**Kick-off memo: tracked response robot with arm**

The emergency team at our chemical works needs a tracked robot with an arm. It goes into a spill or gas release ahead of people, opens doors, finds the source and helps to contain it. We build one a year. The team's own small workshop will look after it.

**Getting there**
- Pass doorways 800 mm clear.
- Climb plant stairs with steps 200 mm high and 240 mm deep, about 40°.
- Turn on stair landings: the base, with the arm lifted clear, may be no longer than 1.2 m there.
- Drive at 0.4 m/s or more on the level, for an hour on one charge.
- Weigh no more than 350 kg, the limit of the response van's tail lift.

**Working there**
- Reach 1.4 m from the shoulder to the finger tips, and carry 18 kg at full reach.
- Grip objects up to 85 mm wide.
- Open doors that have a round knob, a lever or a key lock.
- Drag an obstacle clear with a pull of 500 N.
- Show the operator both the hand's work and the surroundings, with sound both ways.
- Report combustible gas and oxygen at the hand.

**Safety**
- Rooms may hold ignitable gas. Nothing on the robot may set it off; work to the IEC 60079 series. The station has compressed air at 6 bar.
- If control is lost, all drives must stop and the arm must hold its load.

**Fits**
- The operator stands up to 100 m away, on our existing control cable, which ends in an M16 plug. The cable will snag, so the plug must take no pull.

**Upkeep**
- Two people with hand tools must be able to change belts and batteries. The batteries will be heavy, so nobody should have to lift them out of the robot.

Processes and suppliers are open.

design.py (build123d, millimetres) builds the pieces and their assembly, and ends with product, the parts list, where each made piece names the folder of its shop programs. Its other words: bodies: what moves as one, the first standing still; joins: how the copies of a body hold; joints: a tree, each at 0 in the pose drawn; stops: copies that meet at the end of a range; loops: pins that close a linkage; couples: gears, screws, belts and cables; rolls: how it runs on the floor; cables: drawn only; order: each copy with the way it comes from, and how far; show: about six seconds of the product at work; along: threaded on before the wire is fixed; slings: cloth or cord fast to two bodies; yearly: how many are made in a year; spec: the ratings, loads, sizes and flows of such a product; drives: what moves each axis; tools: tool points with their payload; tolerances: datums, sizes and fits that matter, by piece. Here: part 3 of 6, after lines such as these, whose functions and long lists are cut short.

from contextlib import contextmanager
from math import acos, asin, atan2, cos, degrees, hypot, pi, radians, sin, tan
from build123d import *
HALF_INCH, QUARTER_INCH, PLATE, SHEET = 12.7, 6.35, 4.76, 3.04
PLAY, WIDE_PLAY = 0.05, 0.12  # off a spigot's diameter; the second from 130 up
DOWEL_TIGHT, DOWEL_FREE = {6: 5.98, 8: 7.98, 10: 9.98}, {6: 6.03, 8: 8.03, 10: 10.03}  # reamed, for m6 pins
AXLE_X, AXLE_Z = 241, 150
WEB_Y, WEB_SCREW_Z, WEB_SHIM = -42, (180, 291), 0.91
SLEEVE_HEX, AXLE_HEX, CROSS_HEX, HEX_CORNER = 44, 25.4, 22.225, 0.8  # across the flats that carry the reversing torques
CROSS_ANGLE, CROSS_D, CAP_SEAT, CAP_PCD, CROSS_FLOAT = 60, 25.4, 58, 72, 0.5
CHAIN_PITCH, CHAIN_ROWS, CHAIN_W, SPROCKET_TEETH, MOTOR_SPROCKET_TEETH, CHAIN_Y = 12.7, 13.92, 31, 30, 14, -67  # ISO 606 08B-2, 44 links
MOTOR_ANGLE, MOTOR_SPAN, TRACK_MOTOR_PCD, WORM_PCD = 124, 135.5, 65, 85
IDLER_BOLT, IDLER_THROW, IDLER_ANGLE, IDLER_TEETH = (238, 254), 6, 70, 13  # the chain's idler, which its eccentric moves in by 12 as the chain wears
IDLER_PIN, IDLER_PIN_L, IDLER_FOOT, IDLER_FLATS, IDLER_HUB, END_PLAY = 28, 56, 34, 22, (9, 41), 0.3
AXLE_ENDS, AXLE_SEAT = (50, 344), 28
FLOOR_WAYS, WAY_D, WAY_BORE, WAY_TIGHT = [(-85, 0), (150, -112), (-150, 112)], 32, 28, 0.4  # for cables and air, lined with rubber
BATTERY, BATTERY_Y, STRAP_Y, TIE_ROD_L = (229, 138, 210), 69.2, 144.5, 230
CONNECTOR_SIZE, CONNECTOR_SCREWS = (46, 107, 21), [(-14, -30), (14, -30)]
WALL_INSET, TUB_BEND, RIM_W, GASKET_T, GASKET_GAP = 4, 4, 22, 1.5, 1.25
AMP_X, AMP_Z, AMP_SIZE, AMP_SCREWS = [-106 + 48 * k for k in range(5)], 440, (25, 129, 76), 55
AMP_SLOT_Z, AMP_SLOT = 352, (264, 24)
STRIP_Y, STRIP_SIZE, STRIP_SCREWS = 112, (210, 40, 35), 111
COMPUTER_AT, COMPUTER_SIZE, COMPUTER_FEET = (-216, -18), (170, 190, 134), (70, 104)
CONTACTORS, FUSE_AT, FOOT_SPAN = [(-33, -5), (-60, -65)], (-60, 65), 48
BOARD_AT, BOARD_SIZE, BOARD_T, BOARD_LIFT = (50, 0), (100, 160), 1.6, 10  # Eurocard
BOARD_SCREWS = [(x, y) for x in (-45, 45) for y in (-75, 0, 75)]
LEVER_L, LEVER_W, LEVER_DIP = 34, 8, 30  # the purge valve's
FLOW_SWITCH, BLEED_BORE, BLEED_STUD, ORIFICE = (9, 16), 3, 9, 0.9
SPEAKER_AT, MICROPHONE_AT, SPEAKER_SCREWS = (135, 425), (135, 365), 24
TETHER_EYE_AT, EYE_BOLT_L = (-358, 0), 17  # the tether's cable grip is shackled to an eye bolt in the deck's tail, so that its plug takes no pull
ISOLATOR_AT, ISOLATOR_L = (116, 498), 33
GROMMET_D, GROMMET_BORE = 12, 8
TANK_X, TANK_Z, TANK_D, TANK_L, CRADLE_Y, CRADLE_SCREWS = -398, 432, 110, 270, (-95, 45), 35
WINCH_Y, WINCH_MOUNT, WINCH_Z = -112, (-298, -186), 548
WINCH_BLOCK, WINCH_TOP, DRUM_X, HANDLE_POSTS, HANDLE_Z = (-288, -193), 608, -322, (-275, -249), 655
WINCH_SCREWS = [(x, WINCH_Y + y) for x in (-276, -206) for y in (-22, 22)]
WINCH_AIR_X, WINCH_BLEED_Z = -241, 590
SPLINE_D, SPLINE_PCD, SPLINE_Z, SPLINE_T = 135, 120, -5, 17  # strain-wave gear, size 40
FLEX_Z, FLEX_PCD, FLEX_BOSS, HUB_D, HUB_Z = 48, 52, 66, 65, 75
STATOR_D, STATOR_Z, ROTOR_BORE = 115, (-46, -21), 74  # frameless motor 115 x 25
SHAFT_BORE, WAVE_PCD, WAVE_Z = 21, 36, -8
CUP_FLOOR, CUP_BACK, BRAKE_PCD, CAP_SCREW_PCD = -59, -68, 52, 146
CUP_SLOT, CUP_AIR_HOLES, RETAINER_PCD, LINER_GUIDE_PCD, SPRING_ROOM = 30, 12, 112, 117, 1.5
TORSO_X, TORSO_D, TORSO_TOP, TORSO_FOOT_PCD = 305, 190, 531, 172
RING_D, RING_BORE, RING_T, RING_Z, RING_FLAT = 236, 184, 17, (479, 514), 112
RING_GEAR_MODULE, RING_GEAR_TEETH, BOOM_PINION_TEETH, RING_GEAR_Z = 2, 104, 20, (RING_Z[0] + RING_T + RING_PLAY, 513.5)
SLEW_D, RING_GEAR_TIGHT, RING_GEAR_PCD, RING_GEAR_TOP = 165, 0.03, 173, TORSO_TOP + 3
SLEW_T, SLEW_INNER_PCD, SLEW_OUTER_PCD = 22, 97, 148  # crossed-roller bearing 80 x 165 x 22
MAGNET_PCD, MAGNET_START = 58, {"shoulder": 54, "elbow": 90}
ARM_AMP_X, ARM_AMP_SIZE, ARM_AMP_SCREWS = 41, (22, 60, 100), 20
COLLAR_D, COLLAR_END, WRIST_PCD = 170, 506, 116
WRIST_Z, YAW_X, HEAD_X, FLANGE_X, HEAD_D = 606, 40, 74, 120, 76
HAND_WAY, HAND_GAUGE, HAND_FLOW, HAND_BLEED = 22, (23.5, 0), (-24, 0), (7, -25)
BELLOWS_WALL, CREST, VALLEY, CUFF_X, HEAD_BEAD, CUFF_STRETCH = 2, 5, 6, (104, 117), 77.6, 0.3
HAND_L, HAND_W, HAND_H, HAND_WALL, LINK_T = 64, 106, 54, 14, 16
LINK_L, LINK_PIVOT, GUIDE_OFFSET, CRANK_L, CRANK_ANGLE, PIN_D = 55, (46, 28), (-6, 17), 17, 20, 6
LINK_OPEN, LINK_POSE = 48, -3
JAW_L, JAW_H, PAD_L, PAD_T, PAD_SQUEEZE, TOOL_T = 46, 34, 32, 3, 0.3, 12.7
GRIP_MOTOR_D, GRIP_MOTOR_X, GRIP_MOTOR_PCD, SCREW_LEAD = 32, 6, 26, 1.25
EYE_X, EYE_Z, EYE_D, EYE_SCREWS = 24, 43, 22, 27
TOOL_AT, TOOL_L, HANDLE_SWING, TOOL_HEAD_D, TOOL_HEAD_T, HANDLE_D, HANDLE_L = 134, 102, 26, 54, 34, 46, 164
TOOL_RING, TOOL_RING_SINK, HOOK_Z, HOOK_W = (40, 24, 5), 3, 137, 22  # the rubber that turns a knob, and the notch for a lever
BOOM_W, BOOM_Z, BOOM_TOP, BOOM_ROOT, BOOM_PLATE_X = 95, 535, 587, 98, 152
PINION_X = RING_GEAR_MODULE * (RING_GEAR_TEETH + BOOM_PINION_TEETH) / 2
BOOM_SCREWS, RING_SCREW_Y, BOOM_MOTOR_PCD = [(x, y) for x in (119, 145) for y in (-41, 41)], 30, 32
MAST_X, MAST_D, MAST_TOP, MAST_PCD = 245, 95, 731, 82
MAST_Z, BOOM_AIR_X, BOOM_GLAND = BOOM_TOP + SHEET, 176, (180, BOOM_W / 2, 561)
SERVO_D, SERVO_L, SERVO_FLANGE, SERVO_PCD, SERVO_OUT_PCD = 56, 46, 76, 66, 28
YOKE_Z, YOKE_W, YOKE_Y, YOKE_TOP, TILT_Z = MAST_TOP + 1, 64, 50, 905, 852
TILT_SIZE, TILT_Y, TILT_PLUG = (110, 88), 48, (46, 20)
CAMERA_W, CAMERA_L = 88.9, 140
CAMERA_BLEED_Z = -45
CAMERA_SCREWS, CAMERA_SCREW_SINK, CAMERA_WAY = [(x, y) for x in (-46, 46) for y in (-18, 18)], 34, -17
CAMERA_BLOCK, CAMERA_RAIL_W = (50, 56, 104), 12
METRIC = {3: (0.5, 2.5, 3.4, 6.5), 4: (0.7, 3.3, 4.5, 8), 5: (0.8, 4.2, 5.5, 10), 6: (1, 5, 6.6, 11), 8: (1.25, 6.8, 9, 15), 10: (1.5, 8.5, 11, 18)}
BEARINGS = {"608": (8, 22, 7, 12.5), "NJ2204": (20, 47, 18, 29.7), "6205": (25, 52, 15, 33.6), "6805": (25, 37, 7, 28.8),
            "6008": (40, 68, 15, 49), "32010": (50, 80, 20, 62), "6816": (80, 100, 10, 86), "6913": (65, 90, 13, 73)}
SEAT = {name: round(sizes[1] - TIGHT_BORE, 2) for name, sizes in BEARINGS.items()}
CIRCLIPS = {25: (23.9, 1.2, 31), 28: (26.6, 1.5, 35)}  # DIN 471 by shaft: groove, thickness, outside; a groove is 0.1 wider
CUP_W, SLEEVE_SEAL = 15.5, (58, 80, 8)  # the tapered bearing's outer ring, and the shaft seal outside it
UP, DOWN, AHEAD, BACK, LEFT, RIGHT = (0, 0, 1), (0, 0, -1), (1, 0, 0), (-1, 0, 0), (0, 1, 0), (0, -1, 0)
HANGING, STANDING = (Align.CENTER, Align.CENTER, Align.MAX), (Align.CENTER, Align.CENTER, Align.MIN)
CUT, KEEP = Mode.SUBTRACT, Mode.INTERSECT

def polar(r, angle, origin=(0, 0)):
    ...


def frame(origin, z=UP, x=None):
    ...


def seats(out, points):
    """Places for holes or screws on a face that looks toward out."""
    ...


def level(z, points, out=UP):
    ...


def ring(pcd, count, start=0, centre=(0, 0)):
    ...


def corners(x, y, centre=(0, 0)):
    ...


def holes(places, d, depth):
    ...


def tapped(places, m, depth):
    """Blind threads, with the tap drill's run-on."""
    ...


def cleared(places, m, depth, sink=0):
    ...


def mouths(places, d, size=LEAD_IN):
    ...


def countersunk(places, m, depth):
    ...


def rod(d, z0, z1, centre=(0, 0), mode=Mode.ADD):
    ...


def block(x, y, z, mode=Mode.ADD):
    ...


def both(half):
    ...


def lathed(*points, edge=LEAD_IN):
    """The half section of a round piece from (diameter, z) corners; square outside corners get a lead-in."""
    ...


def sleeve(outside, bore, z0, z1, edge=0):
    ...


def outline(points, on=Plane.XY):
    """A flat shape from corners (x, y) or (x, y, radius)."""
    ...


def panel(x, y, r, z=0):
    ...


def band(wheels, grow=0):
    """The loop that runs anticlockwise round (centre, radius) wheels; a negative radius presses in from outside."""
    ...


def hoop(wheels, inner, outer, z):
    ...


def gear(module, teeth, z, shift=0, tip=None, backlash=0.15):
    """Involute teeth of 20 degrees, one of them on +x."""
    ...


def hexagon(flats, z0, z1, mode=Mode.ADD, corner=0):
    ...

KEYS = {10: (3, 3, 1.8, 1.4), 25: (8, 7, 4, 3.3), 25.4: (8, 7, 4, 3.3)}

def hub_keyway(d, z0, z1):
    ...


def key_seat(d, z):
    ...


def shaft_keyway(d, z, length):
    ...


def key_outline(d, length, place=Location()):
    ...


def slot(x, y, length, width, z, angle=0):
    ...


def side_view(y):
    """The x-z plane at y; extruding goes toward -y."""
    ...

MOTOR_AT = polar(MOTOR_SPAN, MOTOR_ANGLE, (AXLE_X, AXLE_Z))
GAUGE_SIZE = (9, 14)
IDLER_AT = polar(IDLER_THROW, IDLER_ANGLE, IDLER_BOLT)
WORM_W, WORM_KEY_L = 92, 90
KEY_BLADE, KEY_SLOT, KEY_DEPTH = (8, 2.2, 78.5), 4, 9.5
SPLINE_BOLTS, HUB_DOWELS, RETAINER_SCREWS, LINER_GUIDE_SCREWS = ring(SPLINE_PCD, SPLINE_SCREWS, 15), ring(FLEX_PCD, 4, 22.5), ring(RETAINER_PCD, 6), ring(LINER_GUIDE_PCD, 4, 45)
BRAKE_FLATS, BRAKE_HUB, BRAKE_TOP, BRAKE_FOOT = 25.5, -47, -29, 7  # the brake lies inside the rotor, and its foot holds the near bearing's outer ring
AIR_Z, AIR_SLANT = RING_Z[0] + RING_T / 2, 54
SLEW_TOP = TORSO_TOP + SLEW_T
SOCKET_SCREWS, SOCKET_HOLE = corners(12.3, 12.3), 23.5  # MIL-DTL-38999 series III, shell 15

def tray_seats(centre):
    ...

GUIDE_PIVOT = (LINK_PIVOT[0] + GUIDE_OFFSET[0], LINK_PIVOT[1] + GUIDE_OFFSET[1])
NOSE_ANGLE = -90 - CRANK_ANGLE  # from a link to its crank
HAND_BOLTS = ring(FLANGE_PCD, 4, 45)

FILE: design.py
def make_gripper_body():
    top = HAND_H / 2
    with BuildPart() as body:
        half = [(0, 34), (6, 34, 4), (24, HAND_W / 2, 6), (50, HAND_W / 2, 8), (HAND_L, 30, 6)]
        extrude(outline(half + [(p[0], -p[1], *p[2:]) for p in half[::-1]]), top, both=True)
        block((HAND_WALL, HAND_L), both(HAND_W), both(LINK_T / 2 + 0.1), CUT)
        holes(seats(BACK, [(0, 0, 0)]), GRIP_MOTOR_D + PLAY, GRIP_MOTOR_X)
        holes(seats(BACK, [(0, 0, 0)]), 10, HAND_WALL)
        cleared(seats(AHEAD, [(HAND_L, y, z) for y, z in HAND_BOLTS]), 6, HAND_L, HAND_L - HAND_WALL)
        cleared(seats(AHEAD, [(HAND_L, 0, z) for z in both(GRIP_MOTOR_PCD / 2)]), 3, HAND_L, HAND_L - HAND_WALL)
        holes(level(top, [(x, s * y) for x, y in (LINK_PIVOT, GUIDE_PIVOT) for s in (-1, 1)]), DOWEL_TIGHT[PIN_D], HAND_H)
        holes(seats(AHEAD, [(HAND_L, 0, -HAND_WAY)]), 4.5, 40)  # the sampling hole
        tapped(seats(BACK, [(0, 0, -HAND_WAY)]), 5, 6)
        tapped(seats(BACK, [(0, *HAND_FLOW)]), 5, 8)
        tapped(level(-top, [HAND_BLEED], DOWN), 5, BLEED_STUD + 2)
        holes(seats(BACK, [(0, 0, -HAND_WAY)]), METRIC[5][1], HAND_L - 38)
        holes(level(-top, [HAND_BLEED], DOWN), METRIC[5][1], top + 3)  # the purge air's way out
        tapped(level(top, [(EYE_X, y) for y in both(EYE_SCREWS)]), 3, 8)
        holes(seats(BACK, [(0, 0, HAND_WAY)]), 4.5, EYE_X + 2)
        extrude(slot(EYE_X - 4, 0, 16, 7, top), -8, mode=CUT)
        holes(seats(BACK, [(0, *HAND_GAUGE)]), 5, HAND_WALL)
    return body.part


def make_crosshead():
    """The lead screw's nut; the cranks' noses run in its slots."""
    with BuildPart() as nut:
        half = [(-10, 15), (-5.05, 15), (-5.05, 5.5, 1.7), (5.05, 5.5, 1.7), (5.05, 15), (10, 15)]
        extrude(outline(half + [(p[0], -p[1], *p[2:]) for p in half[::-1]]), LINK_T / 2, both=True)
        holes(seats(AHEAD, [(10, 0, 0)]), 8, 20)
    return nut.part


def link(crank):
    with BuildPart() as bar:
        with BuildSketch() as shape:
            SlotCenterPoint((LINK_L / 2, 0), (0, 0), 12)
            if crank:
                Circle(8)
                with Locations(polar(CRANK_L / 2, NOSE_ANGLE)):
                    Rectangle(CRANK_L, 5.5, rotation=NOSE_ANGLE)
                with Locations(polar(CRANK_L, NOSE_ANGLE)):
                    Circle(5)
                fillet([v for v in shape.vertices() if 7.9 < hypot(v.X, v.Y) < CRANK_L - 2 and abs(v.Y) > 1], 2.9)
        extrude(amount=LINK_T / 2, both=True)
        holes(level(LINK_T / 2, [(0, 0), (LINK_L, 0)]), DOWEL_FREE[PIN_D], LINK_T)
    return bar.part


def make_crank_link():
    return link(True)


def make_guide_link():
    return link(False)


PAD_Y = TOOL_T / 2 - PAD_SQUEEZE - polar(LINK_L, LINK_POSE, LINK_PIVOT)[1]  # the pad's face, from the jaw's inner pin
LINK_SHUT = -degrees(asin((PAD_Y + LINK_PIVOT[1]) / LINK_L))


def make_jaw():
    """The origin is the crank link's pin."""
    face, (gx, gy) = PAD_Y + PAD_T, GUIDE_OFFSET
    with BuildPart() as jaw:
        extrude(outline([(8, face, 2), (JAW_L, face, 1), (JAW_L, face + 8, 3), (9, gy + 7, 6), (gx - 7, gy + 7, 6), (-7, -7, 5)]), JAW_H / 2, both=True)
        block((gx - 8, 8), (face, gy + 8), both(LINK_T / 2 + 0.1), CUT)
        holes(level(JAW_H / 2, [(0, 0), GUIDE_OFFSET]), DOWEL_TIGHT[PIN_D], JAW_H)
    return jaw.part


def make_jaw_pad():
    with BuildPart() as pad:
        extrude(panel(both(PAD_L / 2), both(JAW_H / 2 - 1), 2), PAD_T)
    return pad.part


def make_camera_clamp():
    """z runs along the camera, y = 0 lies on the gripper's body."""
    lift = EYE_Z - HAND_H / 2
    with BuildPart() as clamp:
        half = [(EYE_SCREWS + 5, 0), (EYE_SCREWS + 5, 5), (13.5, 5, 2), (13.5, lift + 15, 9)]
        extrude(outline(half + [(-p[0], *p[1:]) for p in half[::-1]]), 12, both=True)
        holes(level(12, [(0, lift)]), EYE_D + PLAY, 24)
        cleared(seats(LEFT, [(x, 5, 0) for x in both(EYE_SCREWS)]), 3, 5)
        holes(seats(RIGHT, [(0, 0, 0)]), 7, 6)
        holes(seats(LEFT, [(0, lift + 15, 0)]), 4, 6)
    return clamp.part


def make_tool_shank():
    """The door tool hangs from the jaws by this shank, along +x; a groove in each face of its head embraces a jaw, so that it can't swing."""
    with BuildPart() as shank:
        with BuildSketch() as shape:
            add(Face(band([((0, 0), 11), ((TOOL_L, 0), 17)])))
            Circle(TOOL_HEAD_D / 2)
            fillet([v for v in shape.vertices() if 0 < v.X < TOOL_HEAD_D / 2 and abs(v.Y) > 1], 6)
        extrude(amount=TOOL_T / 2, both=True)
        rod(TOOL_HEAD_D, -TOOL_HEAD_T / 2, TOOL_HEAD_T / 2)
        for s in (-1, 1):
            block(both(JAW_H / 2 + 0.25), both(TOOL_HEAD_D), sorted((s * TOOL_T / 2, s * TOOL_HEAD_T)), CUT)
        cleared(level(TOOL_T / 2, [(TOOL_L, 0)]), 8, TOOL_T)
    return shank.part


def make_tool_handle():
    """The origin is the screw, on the rod's axis. The cup's rubber ring is pressed on a knob, and the notch hooks a lever or a pull."""
    cup, floor = TOOL_RING[0] + 0.2, HANDLE_L - TOOL_RING_SINK
    with BuildPart() as handle:
        revolve(lathed((0, -12), (18, -12), (18, 68), (HANDLE_D, 78), (HANDLE_D, HANDLE_L), (cup, HANDLE_L), (cup, floor), (TOOL_RING[1], floor), (TOOL_RING[1], floor - 7), (0, floor - 7), edge=1))
        block((6, 10), both(10), (-12, 24), CUT)
        block((-HANDLE_D, -2), both(HANDLE_D), (HOOK_Z - HOOK_W / 2, HOOK_Z + HOOK_W / 2), CUT)
        holes(seats(AHEAD, [(6, 0, 0)]), 8, 15)
    return handle.part


def make_tool_ring():
    with BuildPart() as rubber:
        revolve(sleeve(*TOOL_RING[:2], 0, TOOL_RING[2]))
    return rubber.part


# ------------------------------------------------------------------ camera boom


def ring_seats(x):
    return seats(AHEAD, [(x, y, z + RING_T / 2) for y in both(RING_SCREW_Y) for z in RING_Z])


def make_boom_plate():
    """Ties the two rings together and shrouds the pinion."""
    with BuildPart() as plate:
        extrude(panel((RING_FLAT, BOOM_PLATE_X), both(BOOM_W / 2), 3, RING_Z[0]), BOOM_Z - RING_Z[0])
        rod(48, RING_GEAR_Z[0], BOOM_Z, (PINION_X, 0), CUT)
        cleared(ring_seats(BOOM_PLATE_X), 5, BOOM_PLATE_X - RING_FLAT, 21)
        tapped(level(BOOM_Z, BOOM_SCREWS), 5, 12)
        holes(seats(BACK, [(RING_FLAT, 0, AIR_Z)]), 4.5, BOOM_PLATE_X - RING_FLAT)
    return plate.part


def boom_plan(z):
    with BuildSketch(Plane.XY.offset(z)) as shape:
        with Locations(((BOOM_ROOT + MAST_X) / 2, 0)):
            Rectangle(MAST_X - BOOM_ROOT, BOOM_W)
        with Locations((MAST_X, 0)):
            Circle(BOOM_W / 2)
        fillet([v for v in shape.vertices() if v.X < BOOM_ROOT + 1], 6)
    return shape.sketch


BOOM_FLOOR, MAST_SCREWS = BOOM_Z + 6, ring(MAST_PCD, 4, 55, (MAST_X, 0))[::2] + ring(MAST_PCD, 4, -55, (MAST_X, 0))[::2]


def make_boom():
    with BuildPart() as boom:
        extrude(boom_plan(BOOM_Z), BOOM_TOP - BOOM_Z)
        extrude(slot((PINION_X + MAST_X) / 2, 0, MAST_X - PINION_X + 46, 46, BOOM_FLOOR), BOOM_TOP - BOOM_FLOOR, mode=CUT)
        holes(level(BOOM_FLOOR, [(PINION_X, 0)]), 22, 6)
        countersunk(level(BOOM_Z, ring(BOOM_MOTOR_PCD, 4, 45, (PINION_X, 0)), DOWN), 3, 6)
        cleared(level(BOOM_TOP, BOOM_SCREWS), 5, BOOM_TOP - BOOM_Z)
        cleared(level(BOOM_Z, MAST_SCREWS, DOWN), 5, BOOM_TOP - BOOM_Z, 6)
        holes(seats(LEFT, [BOOM_GLAND]), 12, BOOM_W / 2)
        holes(level(BOOM_FLOOR, [(BOOM_AIR_X, 0)]), 4, 6)
    return boom.part


def make_boom_cover():
    with BuildPart() as cover:
        extrude(boom_plan(BOOM_TOP), SHEET)
        cleared(level(MAST_Z, BOOM_SCREWS + MAST_SCREWS), 5, SHEET)
        holes(level(MAST_Z, [(MAST_X, 0)]), 44, SHEET)
    return cover.part


BOOM_PINION_TOP, BOOM_KEY_Z = BOOM_Z - 8, 514


def make_boom_pinion():
    low, high = RING_GEAR_Z[0] + 1.5, RING_GEAR_Z[1] - 1
    with BuildPart() as pinion:
        extrude(gear(RING_GEAR_MODULE, BOOM_PINION_TEETH, low), high - low)
        rod(22, low, BOOM_PINION_TOP)
        rod(10.02, low, BOOM_PINION_TOP, mode=CUT)
        hub_keyway(10, low, BOOM_PINION_TOP)
        holes(seats(AHEAD, [(11, 0, BOOM_PINION_TOP - 6)]), 4, 6)
    return pinion.part


SERVO_SEAT = 11  # from a servo's mounting face to its output face, 1 mm proud of the housing


def make_mast():
    seat = YOKE_Z - SERVO_SEAT
    with BuildPart() as mast:
        revolve(lathed((70, MAST_Z), (MAST_D, MAST_Z), (MAST_D, MAST_TOP), (SERVO_FLANGE + 1, MAST_TOP), (SERVO_FLANGE + 1, seat), (SERVO_D + PLAY, seat), (SERVO_D + PLAY, seat - 14), (70, seat - 22)))
        tapped(level(MAST_Z, [(x - MAST_X, y) for x, y in MAST_SCREWS], DOWN), 5, 13)
        tapped(level(seat, ring(SERVO_PCD, 4, 45)), 4, 8)
    return mast.part


YOKE_SCREWS = [(x, YOKE_Z + HALF_INCH / 2) for x in both(20)]


def make_yoke_base():
    with BuildPart() as base:
        extrude(Pos(0, 0, YOKE_Z) * outline([(YOKE_W / 2, YOKE_Y), (48, 24, 10), (48, -24, 10), (YOKE_W / 2, -YOKE_Y), (-YOKE_W / 2, -YOKE_Y), (-48, -24, 10), (-48, 24, 10), (-YOKE_W / 2, YOKE_Y)]), HALF_INCH)
        cleared(level(YOKE_Z + HALF_INCH, ring(SERVO_OUT_PCD, 4, 45)), 4, HALF_INCH, 4.7)
        holes(level(YOKE_Z + HALF_INCH, [(0, 0)]), GROMMET_D - 0.1, HALF_INCH)
        for s in (-1, 1):
            tapped(seats((0, s, 0), [(x, s * YOKE_Y, z) for x, z in YOKE_SCREWS]), 5, 11)
    return base.part

def yoke_cheek():
    half = YOKE_W / 2
    extrude(outline([(-half, YOKE_Z), (half, YOKE_Z), (half, YOKE_TOP, half - 2), (-half, YOKE_TOP, half - 2)]), QUARTER_INCH)
    countersunk(level(QUARTER_INCH, YOKE_SCREWS), 5, QUARTER_INCH)


def make_servo_cheek():
    with BuildPart() as cheek:
        yoke_cheek()
        cleared(level(QUARTER_INCH, ring(SERVO_OUT_PCD, 4, 45, (0, TILT_Z))), 4, QUARTER_INCH)
    return cheek.part


def make_idle_cheek():
    with BuildPart() as cheek:
        yoke_cheek()
        holes(level(QUARTER_INCH, [(0, TILT_Z)]), DOWEL_TIGHT[8], QUARTER_INCH)
    return cheek.part


def make_tilt_housing():
    """z is the tilt axis, with the servo at +z; the camera stands on +y. The idle bearing's seat is blind, so that it lies outside the air room."""
    length, height = TILT_SIZE
    seat = YOKE_Y - SERVO_SEAT
    with BuildPart() as housing:
        extrude(panel(both(length / 2), both(height / 2), 4), TILT_Y, both=True)
        face = level(TILT_Y, [(0, 0)])
        holes(face, SERVO_FLANGE + 1, TILT_Y - seat)
        holes(face, SERVO_D + PLAY, TILT_Y + 26)
        idle = level(-TILT_Y, [(0, 0)], DOWN)
        holes(idle, SEAT["608"], BEARINGS["608"][2])
        holes(idle, 18, BEARINGS["608"][2] + 2)
        mouths(idle, SEAT["608"])
        tapped(level(-TILT_Y, [TILT_PLUG], DOWN), 6, 6)
        tapped(level(seat, ring(SERVO_PCD, 4, 45)), 4, 9)
        cleared(seats(RIGHT, [(x, -height / 2, z) for x, z in CAMERA_SCREWS]), 5, height, CAMERA_SCREW_SINK)
        holes(seats(LEFT, [(0, height / 2, CAMERA_WAY)]), GROMMET_D - 0.1, height)
    return housing.part


CAMERA_WALL, CAMERA_CAP_SCREW = 3.175, CAMERA_L / 2 - 6
CAMERA_IN = CAMERA_W / 2 - CAMERA_WALL
CAMERA_BASE = QUARTER_INCH - CAMERA_IN


def camera_cap_seats(z):
    return [frame((s * CAMERA_W / 2, 0, z), (s, 0, 0)) for s in (-1, 1)] + seats(LEFT, [(0, CAMERA_W / 2, z)])


def make_camera_housing():
    """Square tube; z is the line of sight and y is up."""
    with BuildPart() as housing:
        with BuildSketch():
            RectangleRounded(CAMERA_W, CAMERA_W, 2 * CAMERA_WALL)
            RectangleRounded(2 * CAMERA_IN, 2 * CAMERA_IN, CAMERA_WALL, mode=CUT)
        extrude(amount=CAMERA_L / 2, both=True)
        cleared(seats(RIGHT, [(x, -CAMERA_W / 2, z) for z, x in CAMERA_SCREWS]), 5, CAMERA_WALL)
        holes(seats(RIGHT, [(CAMERA_WAY, -CAMERA_W / 2, 0)]), 12, CAMERA_WALL)
        holes(seats(LEFT, [(0, CAMERA_W / 2, CAMERA_BLEED_Z)]), 5, CAMERA_WALL)
        cleared(camera_cap_seats(CAMERA_CAP_SCREW) + camera_cap_seats(-CAMERA_CAP_SCREW), 4, CAMERA_WALL)
    return housing.part


def make_camera_rail():
    """Two of them lift the camera block off the housing's floor, so that air and lead pass under it."""
    with BuildPart() as rail:
        extrude(panel(both(CAMERA_BLOCK[0] / 2), both(CAMERA_RAIL_W / 2), 2), QUARTER_INCH)
        cleared(level(QUARTER_INCH, [(x, 0) for z, x in CAMERA_SCREWS if z > 0]), 5, QUARTER_INCH)
    return rail.part


def camera_end():
    spigot = CAMERA_IN - 0.15
    extrude(panel(both(CAMERA_W / 2), both(CAMERA_W / 2), 2 * CAMERA_WALL, CAMERA_L / 2), 7)
    extrude(panel(both(spigot), both(spigot), 4, CAMERA_L / 2), -11)
    holes(level(CAMERA_L / 2 - 11, [(0, 0)], DOWN), 64, 11)
    holes([p * Pos(0, 0, spigot - CAMERA_W / 2) for p in camera_cap_seats(CAMERA_CAP_SCREW)], 4, 10)


def make_camera_bezel():
    with BuildPart() as bezel:
        camera_end()
        holes(level(CAMERA_L / 2 + 7, [(0, 0)]), 60.4, 4)
        holes(level(CAMERA_L / 2 + 7, [(0, 0)]), 50, 7)
    return bezel.part


CAMERA_GAUGE = (0, 18)


def make_camera_back():
    with BuildPart() as back:
        camera_end()
        holes(level(CAMERA_L / 2 + 7, [CAMERA_GAUGE]), 5, 7)
    return back.part


def make_safety_board():
    with BuildPart() as board:
        extrude(panel(both(BOARD_SIZE[0] / 2), both(BOARD_SIZE[1] / 2), 2), BOARD_T)
        holes(level(BOARD_T, BOARD_SCREWS), 3.2, BOARD_T)
    return board.part


# ------------------------------------------------------------------ standard parts; a screw's head bears on z = 0


def turned(*points, edge=0):
    with BuildPart() as piece:
        revolve(lathed(*points, edge=edge))
    return piece.part


def plain_ring(outside, bore, z0, z1):
    return turned((bore, z0), (outside, z0), (outside, z1), (bore, z1))


def socket_screw(m, length, head, key, top, depth):
    with BuildPart() as screw:
        revolve(lathed((0, -length), (0.8 * m, -length), (m, 0.1 * m - length), *head, (0, top), edge=0))
        with BuildSketch(Plane.XY.offset(top)):
            RegularPolygon(key / 2, 6, major_radius=False)
        extrude(amount=-depth, mode=CUT)
    return screw.part


def make_cap_screw(m, length):
    d, key = {3: (5.5, 2.5), 4: (7, 3), 5: (8.5, 4), 6: (10, 5), 8: (13, 6), 10: (16, 8)}[m]
    return socket_screw(m, length, [(m, 0), (d, 0), (d, 0.9 * m), (0.9 * d, m)], key, m, 0.55 * m)


def make_button_screw(m, length):
    d, key = {3: (5.7, 2), 4: (7.6, 2.5), 5: (9.5, 3), 6: (10.5, 4), 8: (14, 5), 10: (17.5, 6)}[m]
    return socket_screw(m, length, [(m, 0), (d, 0), (d, 0.08 * m), (0.8 * d, 0.33 * m), (0.46 * d, 0.55 * m)], key, 0.55 * m, 0.35 * m)


def make_flat_screw(m, length):
    return socket_screw(m, length, [(m, -0.62 * m), (2.24 * m, 0)], {3: 2, 4: 2.5, 5: 3, 6: 4, 8: 5}[m], 0, 0.4 * m)


def make_set_screw(m, length):
    return socket_screw(m, length, [(m, 0)], m / 2, 0, 0.5 * min(m, length))


def make_hex_bolt(m, length):
    with BuildPart() as bolt:
        hexagon(16, 0, 6.4)
        rod(m, -length, 0)
    return bolt.part


def make_nut(m, flats, height):
    with BuildPart() as nut:
        hexagon(flats, 0, height)
        rod(m, 0, height, mode=CUT)
    return nut.part


def make_lock_nut():
    with BuildPart() as nut:
        hexagon(10, 0, 5.2)
        revolve(lathed((0, 5.2), (9.4, 5.2), (8, 7), (0, 7), edge=0))
        rod(6, 0, 7, mode=CUT)
    return nut.part


def make_locknut(thread, outside, width):
    with BuildPart() as nut:
        revolve(lathed((thread, 0), (outside - 9, 0), (outside, 2.5), (outside, width), (thread, width), edge=0))
        with PolarLocations(outside / 2, 4):
            Box(5, 6, 3 * width, mode=CUT)
    return nut.part


def make_bearing_ring(name, inner, shift=0):
    bore, outside, width, shoulder = BEARINGS[name]
    return plain_ring(shoulder, bore, 0, width) if inner else plain_ring(outside, shoulder + 0.3, shift, shift + width)


def make_tapered_ring(inner):
    """The cone with its rollers, or the cup; z = 0 is the cone's back."""
    bore, outside, width, shoulder = BEARINGS["32010"]
    lip, wide, narrow = width - CUP_W, 76, 68
    if inner:
        return turned((bore, 0), (shoulder, 0), (shoulder, 2), (wide, lip), (narrow, width), (bore, width))
    return turned((wide + 0.3, lip), (outside, lip), (outside, width), (narrow + 0.3, width))


def make_circlip(shaft):
    """Its lugs are left off."""
    groove, thickness, outside = CIRCLIPS[shaft]
    with BuildPart() as clip:
        revolve(sleeve(outside, groove, 0, thickness))
        block((0, outside), both(1.5), (0, thickness), CUT)
    return clip.part


WAVE_SPRING, WAVE_SPRING_BITE = (36.5, 30, 0.4), 0.15


def make_wave_spring():
    outside, bore, thickness = WAVE_SPRING
    rise = SPRING_ROOM + 2 * WAVE_SPRING_BITE - thickness
    rims = [Edge.make_spline([Vector(*polar(d / 2, a), rise * (1 - cos(radians(3 * a))) / 2 - WAVE_SPRING_BITE) for a in range(0, 360, 15)], periodic=True) for d in (bore, outside)]
    with BuildPart() as spring:
        add(Solid.extrude(Face.make_surface_from_curves(*rims), (0, 0, thickness)))
    return spring.part


def make_key(shaft, length):
    with BuildPart() as key:
        extrude(key_outline(shaft, length), KEYS[shaft][1])
    return key.part


def make_dowel(d, length):
    return turned((0, 0), (d, 0), (d, length), (0, length), edge=0.6)


def make_shaft_seal(bore, outside, width):
    return plain_ring(outside, bore, 0, width)


def make_o_ring(bore, cord):
    with BuildPart() as seal:
        Torus((bore + cord) / 2, cord / 2)
    return seal.part


def make_grommet():
    return turned((GROMMET_BORE, -4.5), (GROMMET_D, -4.5), (GROMMET_D, 0), (16, 0), (16, 1.5), (GROMMET_BORE, 1.5))


def make_floor_grommet():
    foot = -SHEET - HALF_INCH
    return turned((WAY_BORE, foot), (WAY_D, foot), (WAY_D, 0), (WAY_D + 3, 0), (WAY_D + 3, 1.5), (WAY_BORE, 1.5))


def make_slot_edging():
    """A channel that straddles the sheet's edge; z = 0 is the sheet's outside."""
    length, width = AMP_SLOT
    with BuildPart() as edging:
        extrude(slot(0, 0, length, width, 0), -SHEET)
        for z in (0, -SHEET - 1):
            extrude(slot(0, 0, length + 3, width + 3, z), 1)
        extrude(slot(0, 0, length - 1.5, width - 1.5, 1), -SHEET - 2, mode=CUT)
    return edging.part


def make_gland(thread):
    flats, height, bore = {12: (15, 22, 7), 16: (19, 25, 11), 25: (29, 31, 18)}[thread]
    with BuildPart() as gland:
        revolve(lathed((0, -8), (thread, -8), (thread, 5.5), (flats + 2, 5.5), (flats + 2, height - 6), (thread - 1, height), (0, height), edge=0))
        hexagon(flats, 0, 3.5)
        rod(bore, -8, height, mode=CUT)
    return gland.part


# ------------------------------------------------------------------ bought units, to catalogue sizes


def sprocket_radius(teeth):
    return CHAIN_PITCH / 2 / sin(pi / teeth)


def sprocket(teeth, middle, hub, z0, z1):
    pitch = sprocket_radius(teeth)
    for row in both(CHAIN_ROWS / 2):
        rod(2 * pitch + 6, middle + row - 3.5, middle + row + 3.5)
        holes(level(middle + row + 3.5, ring(2 * pitch, teeth)), 8.6, 7)
    rod(hub, z0, z1)


def make_axle_sprocket():
    seat = (AXLE_ENDS[0], AXLE_ENDS[0] + AXLE_SEAT)
    with BuildPart() as wheel:
        sprocket(SPROCKET_TEETH, -CHAIN_Y, 50, *seat)
        hexagon(AXLE_HEX + PLAY, *seat, CUT)
    return wheel.part


MOTOR_SHAFT_D, MOTOR_SHAFT, MOTOR_KEY_L = 25, (8, 50), 40  # the sprocket's seat, from the motor's flange


def make_motor_sprocket():
    with BuildPart() as wheel:
        sprocket(MOTOR_SPROCKET_TEETH, WEB_Y + HALF_INCH - CHAIN_Y, 42, *MOTOR_SHAFT)
        rod(MOTOR_SHAFT_D + 0.02, *MOTOR_SHAFT, mode=CUT)
        hub_keyway(MOTOR_SHAFT_D, *MOTOR_SHAFT)
    return wheel.part


def make_idler_sprocket():
    with BuildPart() as wheel:
        sprocket(IDLER_TEETH, WEB_Y - CHAIN_Y, 38, *IDLER_HUB)
        rod(IDLER_PIN, *IDLER_HUB, mode=CUT)
    return wheel.part


def make_chain():
    idler = sprocket_radius(IDLER_TEETH)
    wheels = [((AXLE_X, AXLE_Z), sprocket_radius(SPROCKET_TEETH)), (IDLER_AT, -idler), (MOTOR_AT, sprocket_radius(MOTOR_SPROCKET_TEETH))]
    with BuildPart() as chain:
        extrude(hoop(wheels, -6, 6, -CHAIN_W / 2), CHAIN_W, dir=UP)
        for row in both(CHAIN_ROWS / 2):
            extrude(hoop(wheels, -7, 3, row - 3.9), 7.8, dir=UP, mode=CUT)
            rod(2 * idler + 6.2, row - 3.9, row + 3.9, IDLER_AT, CUT)
    return chain.part


def make_track_motor():
    with BuildPart() as case:
        revolve(lathed((32.1, 4), (50 - PLAY, 4), (50 - PLAY, 0), (81, 0), (81, -78), (76, -78), (76, -160), (64, -160), (64, -186), (0, -186), (0, -30), (32.1, -30), edge=1))
        holes(level(0, ring(TRACK_MOTOR_PCD, 4)), 6, 14)
    return case.part


def make_track_motor_shaft():
    seat, end = MOTOR_SHAFT
    with BuildPart() as shaft:
        revolve(lathed((0, -29.9), (32, -29.9), (32, seat), (MOTOR_SHAFT_D, seat), (MOTOR_SHAFT_D, end - 0.5), (0, end - 0.5)))
        holes(level(end - 0.5, [(0, 0)]), 10, 20)
        shaft_keyway(MOTOR_SHAFT_D, (seat + end) / 2, MOTOR_KEY_L)
    return shaft.part


WORM_MOTOR_X, WORM_MOTOR_END = -50, -170


def make_section_motor():
    with BuildPart() as case:
        extrude(panel((-84, 60), (-58, 60), 10), -WORM_W)
        with Locations(frame((WORM_MOTOR_X, -50, -WORM_W / 2), RIGHT)):
            Cylinder(34, -WORM_MOTOR_END - 50, align=STANDING)
        rod(40.1, -WORM_W, 0, mode=CUT)
        rod(46.1, -WORM_W / 2 - 10.1, 10.1 - WORM_W / 2, mode=CUT)
        holes(level(0, ring(WORM_PCD, 4, 45)), 8, 15)
    return case.part


def make_worm_wheel():
    with BuildPart() as hub:
        rod(40, -WORM_W / 2, WORM_W / 2)
        rod(46, -10, 10)
        rod(CROSS_D + PLAY, -WORM_W / 2, WORM_W / 2, mode=CUT)
        hub_keyway(CROSS_D, -WORM_W / 2, WORM_W / 2)
    return hub.part


TERMINAL_X, POST_H, POST_FUSE = 90, 4, (22, 20)


def make_battery():
    length, width, height = BATTERY
    with BuildPart() as battery:
        extrude(panel(both(length / 2), both(width / 2), 6), height)
        for x in both(TERMINAL_X):
            rod(16, height, height + POST_H, (x, 0))
        holes(level(height + POST_H, [(x, 0) for x in both(TERMINAL_X)]), 6, 12)
    return battery.part


def make_post_fuse():
    return studded(6, 9, *POST_FUSE)


def make_battery_connector():
    """The half on the batteries' side is screwed down; the other pulls off toward +y."""
    width, length, height = CONNECTOR_SIZE
    with BuildPart() as pair:
        extrude(panel(both(width / 2), both(length / 2), 3), height)
        holes(level(height, CONNECTOR_SCREWS), 5.5, height)
        holes(level(height, CONNECTOR_SCREWS), 10, 2)
    return pair.part


def make_amplifier():
    """Stands on edge on z = 0; its plugs face -y."""
    width, height, depth = AMP_SIZE
    with BuildPart() as amplifier:
        block(both(width / 2), both(height / 2), (0, depth))
        block((-5, 5), (-height / 2 - 3, 0), (10, 66))
        holes(level(0, [(0, y) for y in both(AMP_SCREWS)], DOWN), 4, 8)
    return amplifier.part


def make_arm_amplifier():
    """Stands on the forearm's plug, which cools it."""
    with BuildPart() as amplifier:
        block(both(ARM_AMP_SIZE[0] / 2), both(ARM_AMP_SIZE[1] / 2), (0, ARM_AMP_SIZE[2]))
        holes(level(0, [(0, y) for y in both(ARM_AMP_SCREWS)], DOWN), 4, 10)
    return amplifier.part


def make_computer():
    length, width, height = COMPUTER_SIZE
    with BuildPart() as cage:
        block(both(length / 2), both(width / 2), (0, height))
        block(both(length / 2), both(COMPUTER_FEET[1] + 8), (0, 3))
        block((length / 2 - 6, length / 2), both(width / 2 - 8), (8, height - 8), CUT)
        with Locations((length / 2 - 4, 0, height / 2)), GridLocations(0, 20.32, 1, 8):
            Box(6, 19, 104)
        cleared(level(3, corners(*COMPUTER_FEET)), 5, 3)
    return cage.part


def footed(length, width, height, span=FOOT_SPAN):
    with BuildPart() as unit:
        block(both(span / 2 + 6), both(width / 2), (0, 3))
        block(both(length / 2), both(width / 2), (0, height))
        cleared(level(3, [(x, 0) for x in both(span / 2)]), 4, 3)
    return unit.part


def make_terminal_strip():
    return footed(*STRIP_SIZE, 2 * STRIP_SCREWS)


def make_contactor():
    return footed(38, 45, 30)


def make_main_fuse():
    return footed(36, 28, 26)


def make_speaker():
    with BuildPart() as speaker:
        extrude(panel(both(30), both(30), 5), 3)
        revolve(lathed((0, 0), (52, 0), (52, 10), (46, 10), (20, 5), (0, 6), edge=0))
        cleared(level(3, corners(SPEAKER_SCREWS, SPEAKER_SCREWS)), 4, 3)
    return speaker.part


def studded(thread, stud, d, height):
    return turned((0, -stud), (thread, -stud), (thread, 0), (d, 0), (d, height), (0, height), edge=0.5)


def make_microphone():
    return studded(12, 7, 18, 9)


def make_transducer():
    return studded(5, 4, *GAUGE_SIZE)


def make_panel_socket():
    return studded(16, 12, 24, 22)


def make_eye_bolt():
    """DIN 580 M10; the ring lies in x and z."""
    with BuildPart() as eye:
        revolve(lathed((0, -EYE_BOLT_L), (10, -EYE_BOLT_L), (10, 0), (25, 0), (25, 4), (14, 8), (0, 8)))
        with Locations(frame((0, 0, 22.5), LEFT)):
            Torus(17.5, 5)
    return eye.part


def make_purge_valve():
    """Its lever lies on the -x side, and points to -y and down."""
    with BuildPart() as valve:
        revolve(lathed((0, -8), (10, -8), (10, 0), (14, 0), (14, 6), (20, 6), (20, 23), (0, 23), edge=1))
        pivot = frame((0, 0, 18), BACK, RIGHT) * Rot(0, 0, -LEVER_DIP)
        with Locations(pivot):
            Cylinder(3, 12, align=STANDING)
        extrude(pivot * slot(LEVER_L / 2, 0, LEVER_L + LEVER_W, LEVER_W, 11), 3)
    return valve.part


def make_relief_valve():
    return studded(16, 9, 20, 24)


def make_bleed_valve():
    return studded(5, BLEED_STUD, 9, 12)


def make_flow_switch():
    """Screws on a bleed valve's stud, inside the wall."""
    d, length = FLOW_SWITCH
    return turned((5, 0), (d, 0), (d, length), (BLEED_BORE, length), (BLEED_BORE, 8), (5, 8))


def make_stud_flow_switch():
    d, length = FLOW_SWITCH
    return turned((BLEED_BORE, -4), (5, -4), (5, 0), (d, 0), (d, length), (BLEED_BORE, length))


INLET_STUD = 12


def make_purge_inlet():
    return turned((5, -INLET_STUD), (12, -INLET_STUD), (12, 0), (22, 0), (22, 24), (11, 24), (11, 42), (4, 42), (4, 6 - INLET_STUD), (5, 6 - INLET_STUD), edge=1)


def make_restrictor():
    return turned((BLEED_BORE, -4), (5, -4), (5, 0), (8, 0), (8, 4), (ORIFICE, 4), (ORIFICE, 2), (BLEED_BORE, 2))


BARB_L = 11


def make_hose_barb():
    return turned((2, -4), (5, -4), (5, 0), (8, 0), (8, 3), (3.5, 3), (3.5, BARB_L), (2, BARB_L))


def make_door_key():
    """z = 0 is the end of its neck."""
    width, thickness, length = KEY_BLADE
    cuts = [(width / 2 - 1.5 * (k % 2), length - 30 + 3 * k) for k in range(9)]
    with BuildPart() as blade:
        extrude(outline([(-width / 2, 0), (width / 2, 0), *cuts, (0, length), (-width / 2, length - 2)], Plane.XZ), thickness / 2, both=True)
    return blade.part


def make_stop_button():
    return turned((0, -26), (20, -26), (20, -14), (22, -14), (22, 0), (29, 0), (29, 12), (40, 14), (40, 22), (24, 28), (0, 28))


def make_key_switch():
    return turned((0, -26), (20, -26), (20, -14), (22, -14), (22, 0), (29, 0), (29, 9), (20, 12), (0, 12))


def make_isolator():
    """Goes in from inside the wall, whose outside is z = 0."""
    with BuildPart() as switch:
        rod(36, -ISOLATOR_L, -PLATE)
        rod(22, -PLATE, 8)
        block(both(3), both(10), (8, 28))
    return switch.part


def make_panel_nut():
    with BuildPart() as nut:
        hexagon(26, 0, 4)
        rod(22, 0, 4, mode=CUT)
    return nut.part


def make_standoff():
    with BuildPart() as standoff:
        hexagon(5.5, 0, BOARD_LIFT)
        rod(3, -8, 0)
        holes(level(BOARD_LIFT, [(0, 0)]), 3, 6)
    return standoff.part


def make_air_tank():
    half, r = TANK_L / 2, TANK_D / 2
    with BuildPart() as tank:
        rod(TANK_D, -half, half)
        fillet(tank.edges().filter_by(GeomType.CIRCLE), r - 17)
        rod(30, half, half + 12)
        holes(level(half + 12, [(0, 0)]), 18, 14)
    return tank.part


def make_regulator():
    return turned((0, -12), (18, -12), (18, 0), (28, 0), (28, 8), (52, 8), (52, 30), (30, 40), (0, 40), edge=1)


DRUM_FOOT, DRUM_TOP = WINCH_Z + 10, 623
WINCH_BLEED = frame((WINCH_AIR_X, 34, WINCH_BLEED_Z), LEFT)


def make_winch():
    with BuildPart() as case:
        extrude(panel(WINCH_BLOCK, both(34), 2, WINCH_Z), WINCH_TOP - WINCH_Z)
        extrude(slot(DRUM_X + 20, 0, 100, 60, WINCH_Z), DRUM_FOOT - WINCH_Z)
        holes(level(DRUM_FOOT, [(DRUM_X, 0)]), 20.1, 8)
        holes(level(WINCH_TOP, [(x, 0) for x in HANDLE_POSTS]), 8.4, 25)
        holes(level(WINCH_Z, [(x, y - WINCH_Y) for x, y in WINCH_SCREWS], DOWN), 6, 15)
        holes(level(WINCH_Z, [(WINCH_AIR_X, 0)], DOWN), 6, WINCH_BLEED_Z - WINCH_Z + 4)
        holes([WINCH_BLEED], 5, 34)
    return case.part


def make_winch_drum():
    return turned((0, DRUM_FOOT - 7.9), (20, DRUM_FOOT - 7.9), (20, DRUM_FOOT + 0.5), (62, DRUM_FOOT + 0.5), (62, DRUM_FOOT + 4), (50, DRUM_FOOT + 4), (50, DRUM_TOP - 5), (80, DRUM_TOP - 5),
                  (80, DRUM_TOP - 2), (10, DRUM_TOP + 2), (10, DRUM_TOP + 18), (0, DRUM_TOP + 18))


def make_circular_spline():
    with BuildPart() as spline:
        revolve(sleeve(SPLINE_D - 0.02, 102.4, SPLINE_Z, SPLINE_Z + SPLINE_T))
        cleared(level(SPLINE_Z + SPLINE_T, SPLINE_BOLTS), 8, SPLINE_T)
    return spline.part


def make_flexspline():
    """Is bought with its dowel holes under size; they are reamed through those of the output hub, screwed on by its pilot."""
    with BuildPart() as cup:
        revolve(lathed((99, SPLINE_Z), (102, SPLINE_Z), (102, FLEX_Z - 4), (FLEX_BOSS, FLEX_Z - 4), (FLEX_BOSS, FLEX_Z), (30, FLEX_Z), (30, FLEX_Z - 13), (FLEX_BOSS, FLEX_Z - 13),
                       (FLEX_BOSS, FLEX_Z - 5.5), (99, FLEX_Z - 5.5), edge=0))
        holes(level(FLEX_Z, ring(FLEX_PCD, 8)), 8, 13)
        holes(level(FLEX_Z, HUB_DOWELS), DOWEL_FREE[6], 13)
    return cup.part


WAVE_TOP = 10


def make_wave_generator():
    with BuildPart() as plug:
        revolve(lathed((28, WAVE_Z), (45, WAVE_Z), (45, WAVE_Z + 4), (98.8, WAVE_Z + 4), (98.8, WAVE_TOP), (28, WAVE_TOP), edge=0))
        cleared(level(WAVE_TOP, ring(WAVE_PCD, 4)), 4, WAVE_TOP - WAVE_Z)
    return plug.part


def make_stator():
    a, b = STATOR_Z
    iron = STATOR_D - 0.04
    return turned((86, a - 4), (108, a - 4), (108, a), (iron, a), (iron, b), (108, b), (108, b + 4), (86, b + 4), (86, b), (82, b), (82, a), (86, a))


def make_rotor():
    return plain_ring(81, ROTOR_BORE, STATOR_Z[0] + 1, STATOR_Z[1])


def make_brake():
    with BuildPart() as brake:
        revolve(lathed((34, CUP_FLOOR), (60, CUP_FLOOR), (60, BRAKE_TOP), (43, BRAKE_TOP), (43, CUP_FLOOR + 2), (34, CUP_FLOOR + 2), edge=0))
        holes(level(BRAKE_TOP, ring(BRAKE_PCD, 3, 30)), 3.4, BRAKE_TOP - CUP_FLOOR)
        holes(level(BRAKE_TOP, ring(BRAKE_PCD, 3, 30)), 6, BRAKE_TOP - CUP_FLOOR - BRAKE_FOOT)
    return brake.part


def make_brake_disc():
    with BuildPart() as disc:
        with BuildSketch(Plane.XY.offset(CUP_FLOOR + 2.2)):
            Circle(14.05)
            Rectangle(30, BRAKE_FLATS + 0.1, mode=KEEP)
            bore = faces()[0]
            Circle(21.3)
            add(bore, mode=CUT)
        extrude(amount=BRAKE_HUB - CUP_FLOOR - 2.4)
    return disc.part


ENCODER_Z = CUP_BACK - 3.5


def make_encoder_head():
    with BuildPart() as head:
        revolve(sleeve(59, 35, ENCODER_Z, CUP_BACK))
        cleared(level(CUP_BACK, ring(BRAKE_PCD, 3, 90)), 3, 3.5)
    return head.part


def make_encoder_ring():
    return plain_ring(32, 25.05, ENCODER_Z, CUP_BACK - 0.3)


def make_angle_ring():
    """Lies in the idle plate; z = 0 is that plate's inner face."""
    with BuildPart() as magnet:
        revolve(sleeve(68, 20, 7, 11))
        holes(level(11, ring(MAGNET_PCD, 3)), 4, 4)
    return magnet.part


def make_slew_outer():
    with BuildPart() as race:
        revolve(lathed((124, TORSO_TOP), (SLEW_D, TORSO_TOP), (SLEW_D, SLEW_TOP), (124, SLEW_TOP), (124, SLEW_TOP - 6), (134, SLEW_TOP - 11), (124, TORSO_TOP + 6), edge=0))
        cleared(level(SLEW_TOP, ring(SLEW_OUTER_PCD, 10)), 5, SLEW_T, 6)
    return race.part


def make_slew_inner():
    with BuildPart() as race:
        revolve(lathed((80, TORSO_TOP), (123.9, TORSO_TOP), (123.9, TORSO_TOP + 6), (133.9, SLEW_TOP - 11), (123.9, SLEW_TOP - 6), (123.9, SLEW_TOP), (80, SLEW_TOP), edge=0))
        holes(level(SLEW_TOP, ring(SLEW_INNER_PCD, 10)), 5, SLEW_T)
    return race.part


def make_elbow_socket():
    with BuildPart() as socket:
        extrude(panel(both(15.5), both(15.5), 3), 3)
        rod(25, 0, 16)
        rod(22, -8, 0)
        cleared(level(3, SOCKET_SCREWS), 3, 3)
    return socket.part


PLUG_OUTLET = frame((0, 0, 52), (-cos(radians(30)), 0, sin(radians(30))), LEFT) * Pos(0, 0, 30)


def make_elbow_plug():
    with BuildPart() as plug:
        revolve(lathed((25, 6), (40, 6), (40, 32), (30, 34), (30, 56), (20, 66), (0, 66), (0, 16), (25, 16), edge=1))
        with Locations(PLUG_OUTLET):
            Cylinder(8.5, 26, align=HANGING)
    return plug.part


GAS_SENSOR, PUMP = (40, 48, 90), (30, 44, 60)


def tray_unit(size):
    with BuildPart() as unit:
        extrude(panel(both(size[0] / 2), both(size[1] / 2), 4), -size[2])
        holes(level(0, tray_seats((0, 0))), 4, 8)
    return unit.part


def make_gas_sensor():
    return tray_unit(GAS_SENSOR)


def make_sample_pump():
    return tray_unit(PUMP)


WRIST_BORE, EAR, WRIST_MOTORS, WRIST_MOTOR_Z = 16, (24, 32), ring(62, 3), 384


def ears(plane, root):
    """A fork about the plane's z, whose root lies at x = root."""
    for z in (EAR[0], -EAR[1]):
        with BuildSketch(plane.offset(z)) as ear:
            Circle(21)
            with Locations((root / 2, 0)):
                Rectangle(abs(root), 36)
            Circle(8.05, mode=CUT)
        extrude(ear.sketch, EAR[1] - EAR[0])


def make_wrist_base():
    """The three motors and their screw and gear heads lie in the forearm."""
    with BuildPart() as base:
        revolve(lathed((0, COLLAR_END - 10), (103.9, COLLAR_END - 10), (103.9, COLLAR_END), (130, COLLAR_END), (130, COLLAR_END + 8), (84, COLLAR_END + 8), (76, COLLAR_END + 20), (76, WRIST_Z - 35), (0, WRIST_Z - 35)))
        for spot in WRIST_MOTORS:
            rod(40, WRIST_MOTOR_Z + 14, WRIST_MOTOR_Z + 70, spot)
            rod(34, WRIST_MOTOR_Z, COLLAR_END, spot)
        ears(Plane((0, 0, WRIST_Z), x_dir=UP, z_dir=LEFT), -38)
        rod(WRIST_BORE, WRIST_MOTOR_Z, WRIST_Z - 30, mode=CUT)
        cleared(level(COLLAR_END + 8, ring(WRIST_PCD, 6, 30)), 5, 8)
    return base.part


def make_wrist_cross():
    half = EAR[0] - 0.1
    with BuildPart() as cross:
        block((0, YAW_X), both(20), both(20))
        for place in (frame((0, 0, 0), LEFT), frame((YAW_X, 0, 0))):
            with Locations(place):
                Cylinder(21, 2 * half)
                Cylinder(8, 2 * EAR[1])
        holes(seats(AHEAD, [(YAW_X + 22, 0, 0)]), WRIST_BORE, YAW_X + 44)
        holes(seats(BACK, [(-22, 0, 0)]), 30, 12)
    return cross.part


ROLL_T = 14


def make_wrist_head():
    bead = CUFF_X[0] - HEAD_X  # the bellows' clip lies behind it
    with BuildPart() as head:
        with Locations(frame((HEAD_X, 0, 0), AHEAD)):
            add(turned((46, 0), (HEAD_D, 0), (HEAD_D, bead - 3), (HEAD_BEAD, bead - 2), (HEAD_BEAD, bead - 1), (HEAD_D, bead), (HEAD_D, FLANGE_X - HEAD_X - 1),
                       (62, FLANGE_X - HEAD_X - 1), (62, FLANGE_X - HEAD_X - 4.9), (68, FLANGE_X - HEAD_X - 4.9),
                       (68, FLANGE_X - HEAD_X - 10.1), (62, FLANGE_X - HEAD_X - 10.1), (62, 6), (46, 6)))
        ears(Plane((YAW_X, 0, 0)), HEAD_X - YAW_X + 2)
    return head.part


def make_wrist_flange():
    """z = 0 is the tool face."""
    with BuildPart() as flange:
        revolve(lathed((33, -ROLL_T), (61.9, -ROLL_T), (61.9, -10), (67.9, -10), (67.9, -5), (61.9, -5), (61.9, 0), (33, 0), edge=0))
        holes(level(0, HAND_BOLTS), 6, ROLL_T)
        holes(level(0, [(0, HAND_WAY)]), 5, ROLL_T)
        holes(level(0, [(0, -HAND_WAY)]), 8.5, ROLL_T)
        holes(level(0, [HAND_GAUGE, HAND_FLOW]), GAUGE_SIZE[0] + 1, ROLL_T)
    return flange.part


def make_grip_motor():
    with BuildPart() as case:
        revolve(lathed((0, -34), (GRIP_MOTOR_D, -34), (GRIP_MOTOR_D, 0), (8.1, 0), (8.1, -8), (12.1, -8), (12.1, -14), (0, -14)))
        holes(level(0, [(0, y) for y in both(GRIP_MOTOR_PCD / 2)]), 3, 6)
    return case.part


GRIP_SCREW_L = HAND_L - GRIP_MOTOR_X


def make_grip_screw():
    return turned((0, -13.9), (12, -13.9), (12, -8.1), (8, -8.1), (8, GRIP_SCREW_L), (0, GRIP_SCREW_L))


def make_hand_camera():
    return turned((0, -20), (EYE_D, -20), (EYE_D, 50), (16, 50), (14, 46), (0, 47))


def make_hose_clip(d):
    with BuildPart() as clamp:
        revolve(sleeve(d + 1.4, d - 0.2, -4.5, 4.5))
        block((d / 2 + 0.3, d / 2 + 9), both(10), both(4.5))
    return clamp.part


BOOM_MOTOR_AT, BOOM_MOTOR_L = (-5, 28), 95  # the motor lies along the boom, beside its worm wheel


def make_boom_motor():
    with BuildPart() as case:
        with Locations(frame((10, *BOOM_MOTOR_AT), AHEAD)):
            Cylinder(15.5, BOOM_MOTOR_L - 10, align=STANDING)
        revolve(lathed((0, 44), (42, 44), (42, 0), (22 - PLAY, 0), (22 - PLAY, -3), (10.1, -3), (10.1, 6), (14.1, 6), (14.1, 12), (0, 12)))
        holes(level(0, ring(BOOM_MOTOR_PCD, 4, 45), DOWN), 3, 6)
    return case.part


def make_boom_motor_shaft():
    with BuildPart() as shaft:
        revolve(lathed((0, RING_GEAR_Z[0] + 3), (10, RING_GEAR_Z[0] + 3), (10, BOOM_FLOOR + 6.1), (14, BOOM_FLOOR + 6.1), (14, BOOM_FLOOR + 11.9), (0, BOOM_FLOOR + 11.9), edge=0))
        shaft_keyway(10, BOOM_KEY_Z, 22)
    return shaft.part


def make_servo():
    with BuildPart() as case:
        revolve(lathed((16.1, -SERVO_L), (SERVO_D, -SERVO_L), (SERVO_D, 0), (SERVO_FLANGE, 0), (SERVO_FLANGE, 6), (40.1, 6), (40.1, 2.1), (46.1, 2.1), (46.1, -4.1), (16.1, -4.1), edge=0))
        cleared(level(6, ring(SERVO_PCD, 4, 45)), 4, 6)
    return case.part


def make_servo_output():
    with BuildPart() as output:
        revolve(lathed((10, -SERVO_L), (16, -SERVO_L), (16, -4), (46, -4), (46, 2), (40, 2), (40, SERVO_SEAT), (10, SERVO_SEAT), edge=0))
        holes(level(SERVO_SEAT, ring(SERVO_OUT_PCD, 4, 45)), 4, 10)
    return output.part


def make_boom_camera():
    width, height, length = CAMERA_BLOCK
    with BuildPart() as camera:
        block(both(width / 2), (CAMERA_BASE, CAMERA_BASE + height), both(length / 2))
        rod(38, length / 2, 66)
        holes(seats(RIGHT, [(x, CAMERA_BASE, z) for z, x in CAMERA_SCREWS]), 5, 10)
    return camera.part


# ------------------------------------------------------------------ the robot, in the order in which it is put together

# Every screw and the plain covers' threads take threadlocker, which also seals the holes in pressurised walls. The deck, caps, flanges and other
# metal-to-metal joints in those walls are bedded in liquid gasket, and leads are potted in their grommets. None of these is drawn

PLACES, BODIES, JOINS, JOINTS, COUPLES, DRIVES, LOOPS, STOPS = {}, {"hull": []}, [], [], [], [], [], []
BENCHES, STANDARD = [[]], {}
HOME, OUT_OF_THE_TOP = Location(), (0, 0, 260)


def point(where, *local):
    return [round(v, 3) for v in (where * Pos(*local or (0, 0, 0))).position]


def way(where, local=UP):
    return [round(v, 6) for v in (where * Pos(*local)).position - where.position]


def place(piece, body, where):
    PLACES.setdefault(piece, []).append(where)
    name = f"{piece}-{len(PLACES[piece])}"
    BODIES.setdefault(body, []).append(name)
    return name


def step(names, coming=None, travel=0, then=None, **more):
    """Seen from its place outward, a copy moves by travel toward coming, and then by a second move if it is still shut in."""
    if coming and BENCHES[-1]:
        more |= {"path": [[round(travel * v, 3) for v in coming], list(then)]} if then else {"from": coming, "travel": travel}
    BENCHES[-1].append({"put": list(names), **more})


def put(piece, body, where, side=UP, travel=60, then=None, **joins):
    """One copy, which comes from that side of its own frame; a join's word names what it is joined to."""
    name = place(piece, body, where)
    step([name], way(where, side), travel, then)
    JOINS.extend([name, other, how] for how, others in joins.items() for other in ([others] if isinstance(others, str) else others))
    return name

def unit(parts, side=UP, travel=60):
    """The (piece, body, place) parts of one bought unit."""
    names = [place(*part) for part in parts]
    step(names, way(parts[0][2], side), travel)
    return names


def wind(piece, body, where, how="wound"):
    name = place(piece, body, where)
    step([name], in_place=how)
    return name


@contextmanager
def bench(name, where=HOME, side=UP, travel=300, then=None):
    BENCHES.append([])
    yield
    steps = BENCHES.pop()
    BENCHES[-1].append({"group": name, "steps": steps})
    step(["@" + name], way(where, side), travel, then)


def screws(kind, m, length, body, where, places, then=None):
    piece = f"{kind} M{m}x{length}"
    standard = {"Cap screw": "ISO4762", "Button screw": "ISO7380", "Flat screw": "ISO10642", "Set screw": "ISO4026", "Hex bolt": "ISO4017"}[kind]
    bright = m == 10 and kind != "Cap screw" or piece == "Set screw M6x6"
    STANDARD[piece] = {"bought": f"{standard} M{m}x{length}", "finish": "stainless steel" if bright else "blackened steel"}
    by_way = {}
    for seat in places:
        by_way.setdefault(tuple(round(v, 5) + 0 for v in way(where * seat)), []).append(place(piece, body, where * seat))
    for coming, names in by_way.items():
        step(names, list(coming), length + 1 + (RIM_W if then is OUT_OF_THE_TOP else 0), then)
    return [name for names in by_way.values() for name in names]


def washered(washer, length, body, where, kind="Button screw"):
    """An M10 screw on its washer, which lies on z = 0."""
    name = put(washer, body, where, UP, 10)
    screws(kind, 10, length, body, where, level({"Washer": 2, "Wide washer": 3}[washer], [(0, 0)]))
    return name


def bearing(size, inner_body, outer_body, where, side, travel=40):
    for half in ("inner", "outer"):
        kind = f"BEARING {size}" if size == "6205" else f"sealed ball bearing {size}-2RS"
        STANDARD[f"Bearing {size} {half}"] = {"bought": {"32010": "tapered roller bearing 32010 X", "NJ2204": "cylindrical roller bearing NJ 2204"}.get(size, kind), "finish": "steel"}
    return unit([(f"Bearing {size} inner", inner_body, where), (f"Bearing {size} outer", outer_body, where)], side, travel)


def pressed(*pairs):
    JOINS.extend([a, b, "press"] for a, b in pairs)


def key(shaft, length, body, where, z):
    piece = f"Key {KEYS[shaft][0]}x{KEYS[shaft][1]}x{length}"
    STANDARD[piece] = {"bought": f"parallel key DIN 6885 A {piece[4:]}", "material": "alloy steel 42CrMo4", "finish": "steel"}
    return put(piece, body, where * key_seat(shaft, z), UP, 10)


def circlip(shaft, body, where):
    piece = f"Circlip {shaft}"
    STANDARD[piece] = {"bought": f"circlip DIN 471 {shaft} x {CIRCLIPS[shaft][1]}", "material": "spring steel", "finish": "blackened steel", "flexible": True}
    return wind(piece, body, where, "opened")


def hinge(name, on, moves, where, axis=UP, span=None, **more):
    JOINTS.append({"name": name, "type": "hinge", "on": on, "moves": moves, "at": point(where), "axis": way(where, axis), **({"range": list(span)} if span else {}), **more})


def drive(joint, by, rated, peak, speed, brake=True):
    DRIVES.append({"joint": joint, "by": list(by), "rated": rated, "peak": peak, "speed": speed, "brake": brake})


def meshed(teeth, turned_to, line, pinion_teeth):
    """The angle of a pinion's first tooth, when the wheel's stands at turned_to and the pinion lies toward line."""
    return line + 180 + 180 / pinion_teeth - (turned_to - line) * teeth / pinion_teeth


def outward(end, s, x, z, angle=0, y=0):
    """A frame whose z runs out to side s (+1 left) and whose x is raised by angle."""
    c, n = polar(1, angle)
    return end * frame((x, s * y, z), (0, s, 0), (c, 0, n))


ENDS = {"front": HOME, "rear": Rot(0, 0, 180)}
SIDE_VIEW = side_view(0).location
WHEELS, SLEEVES = {}, {}
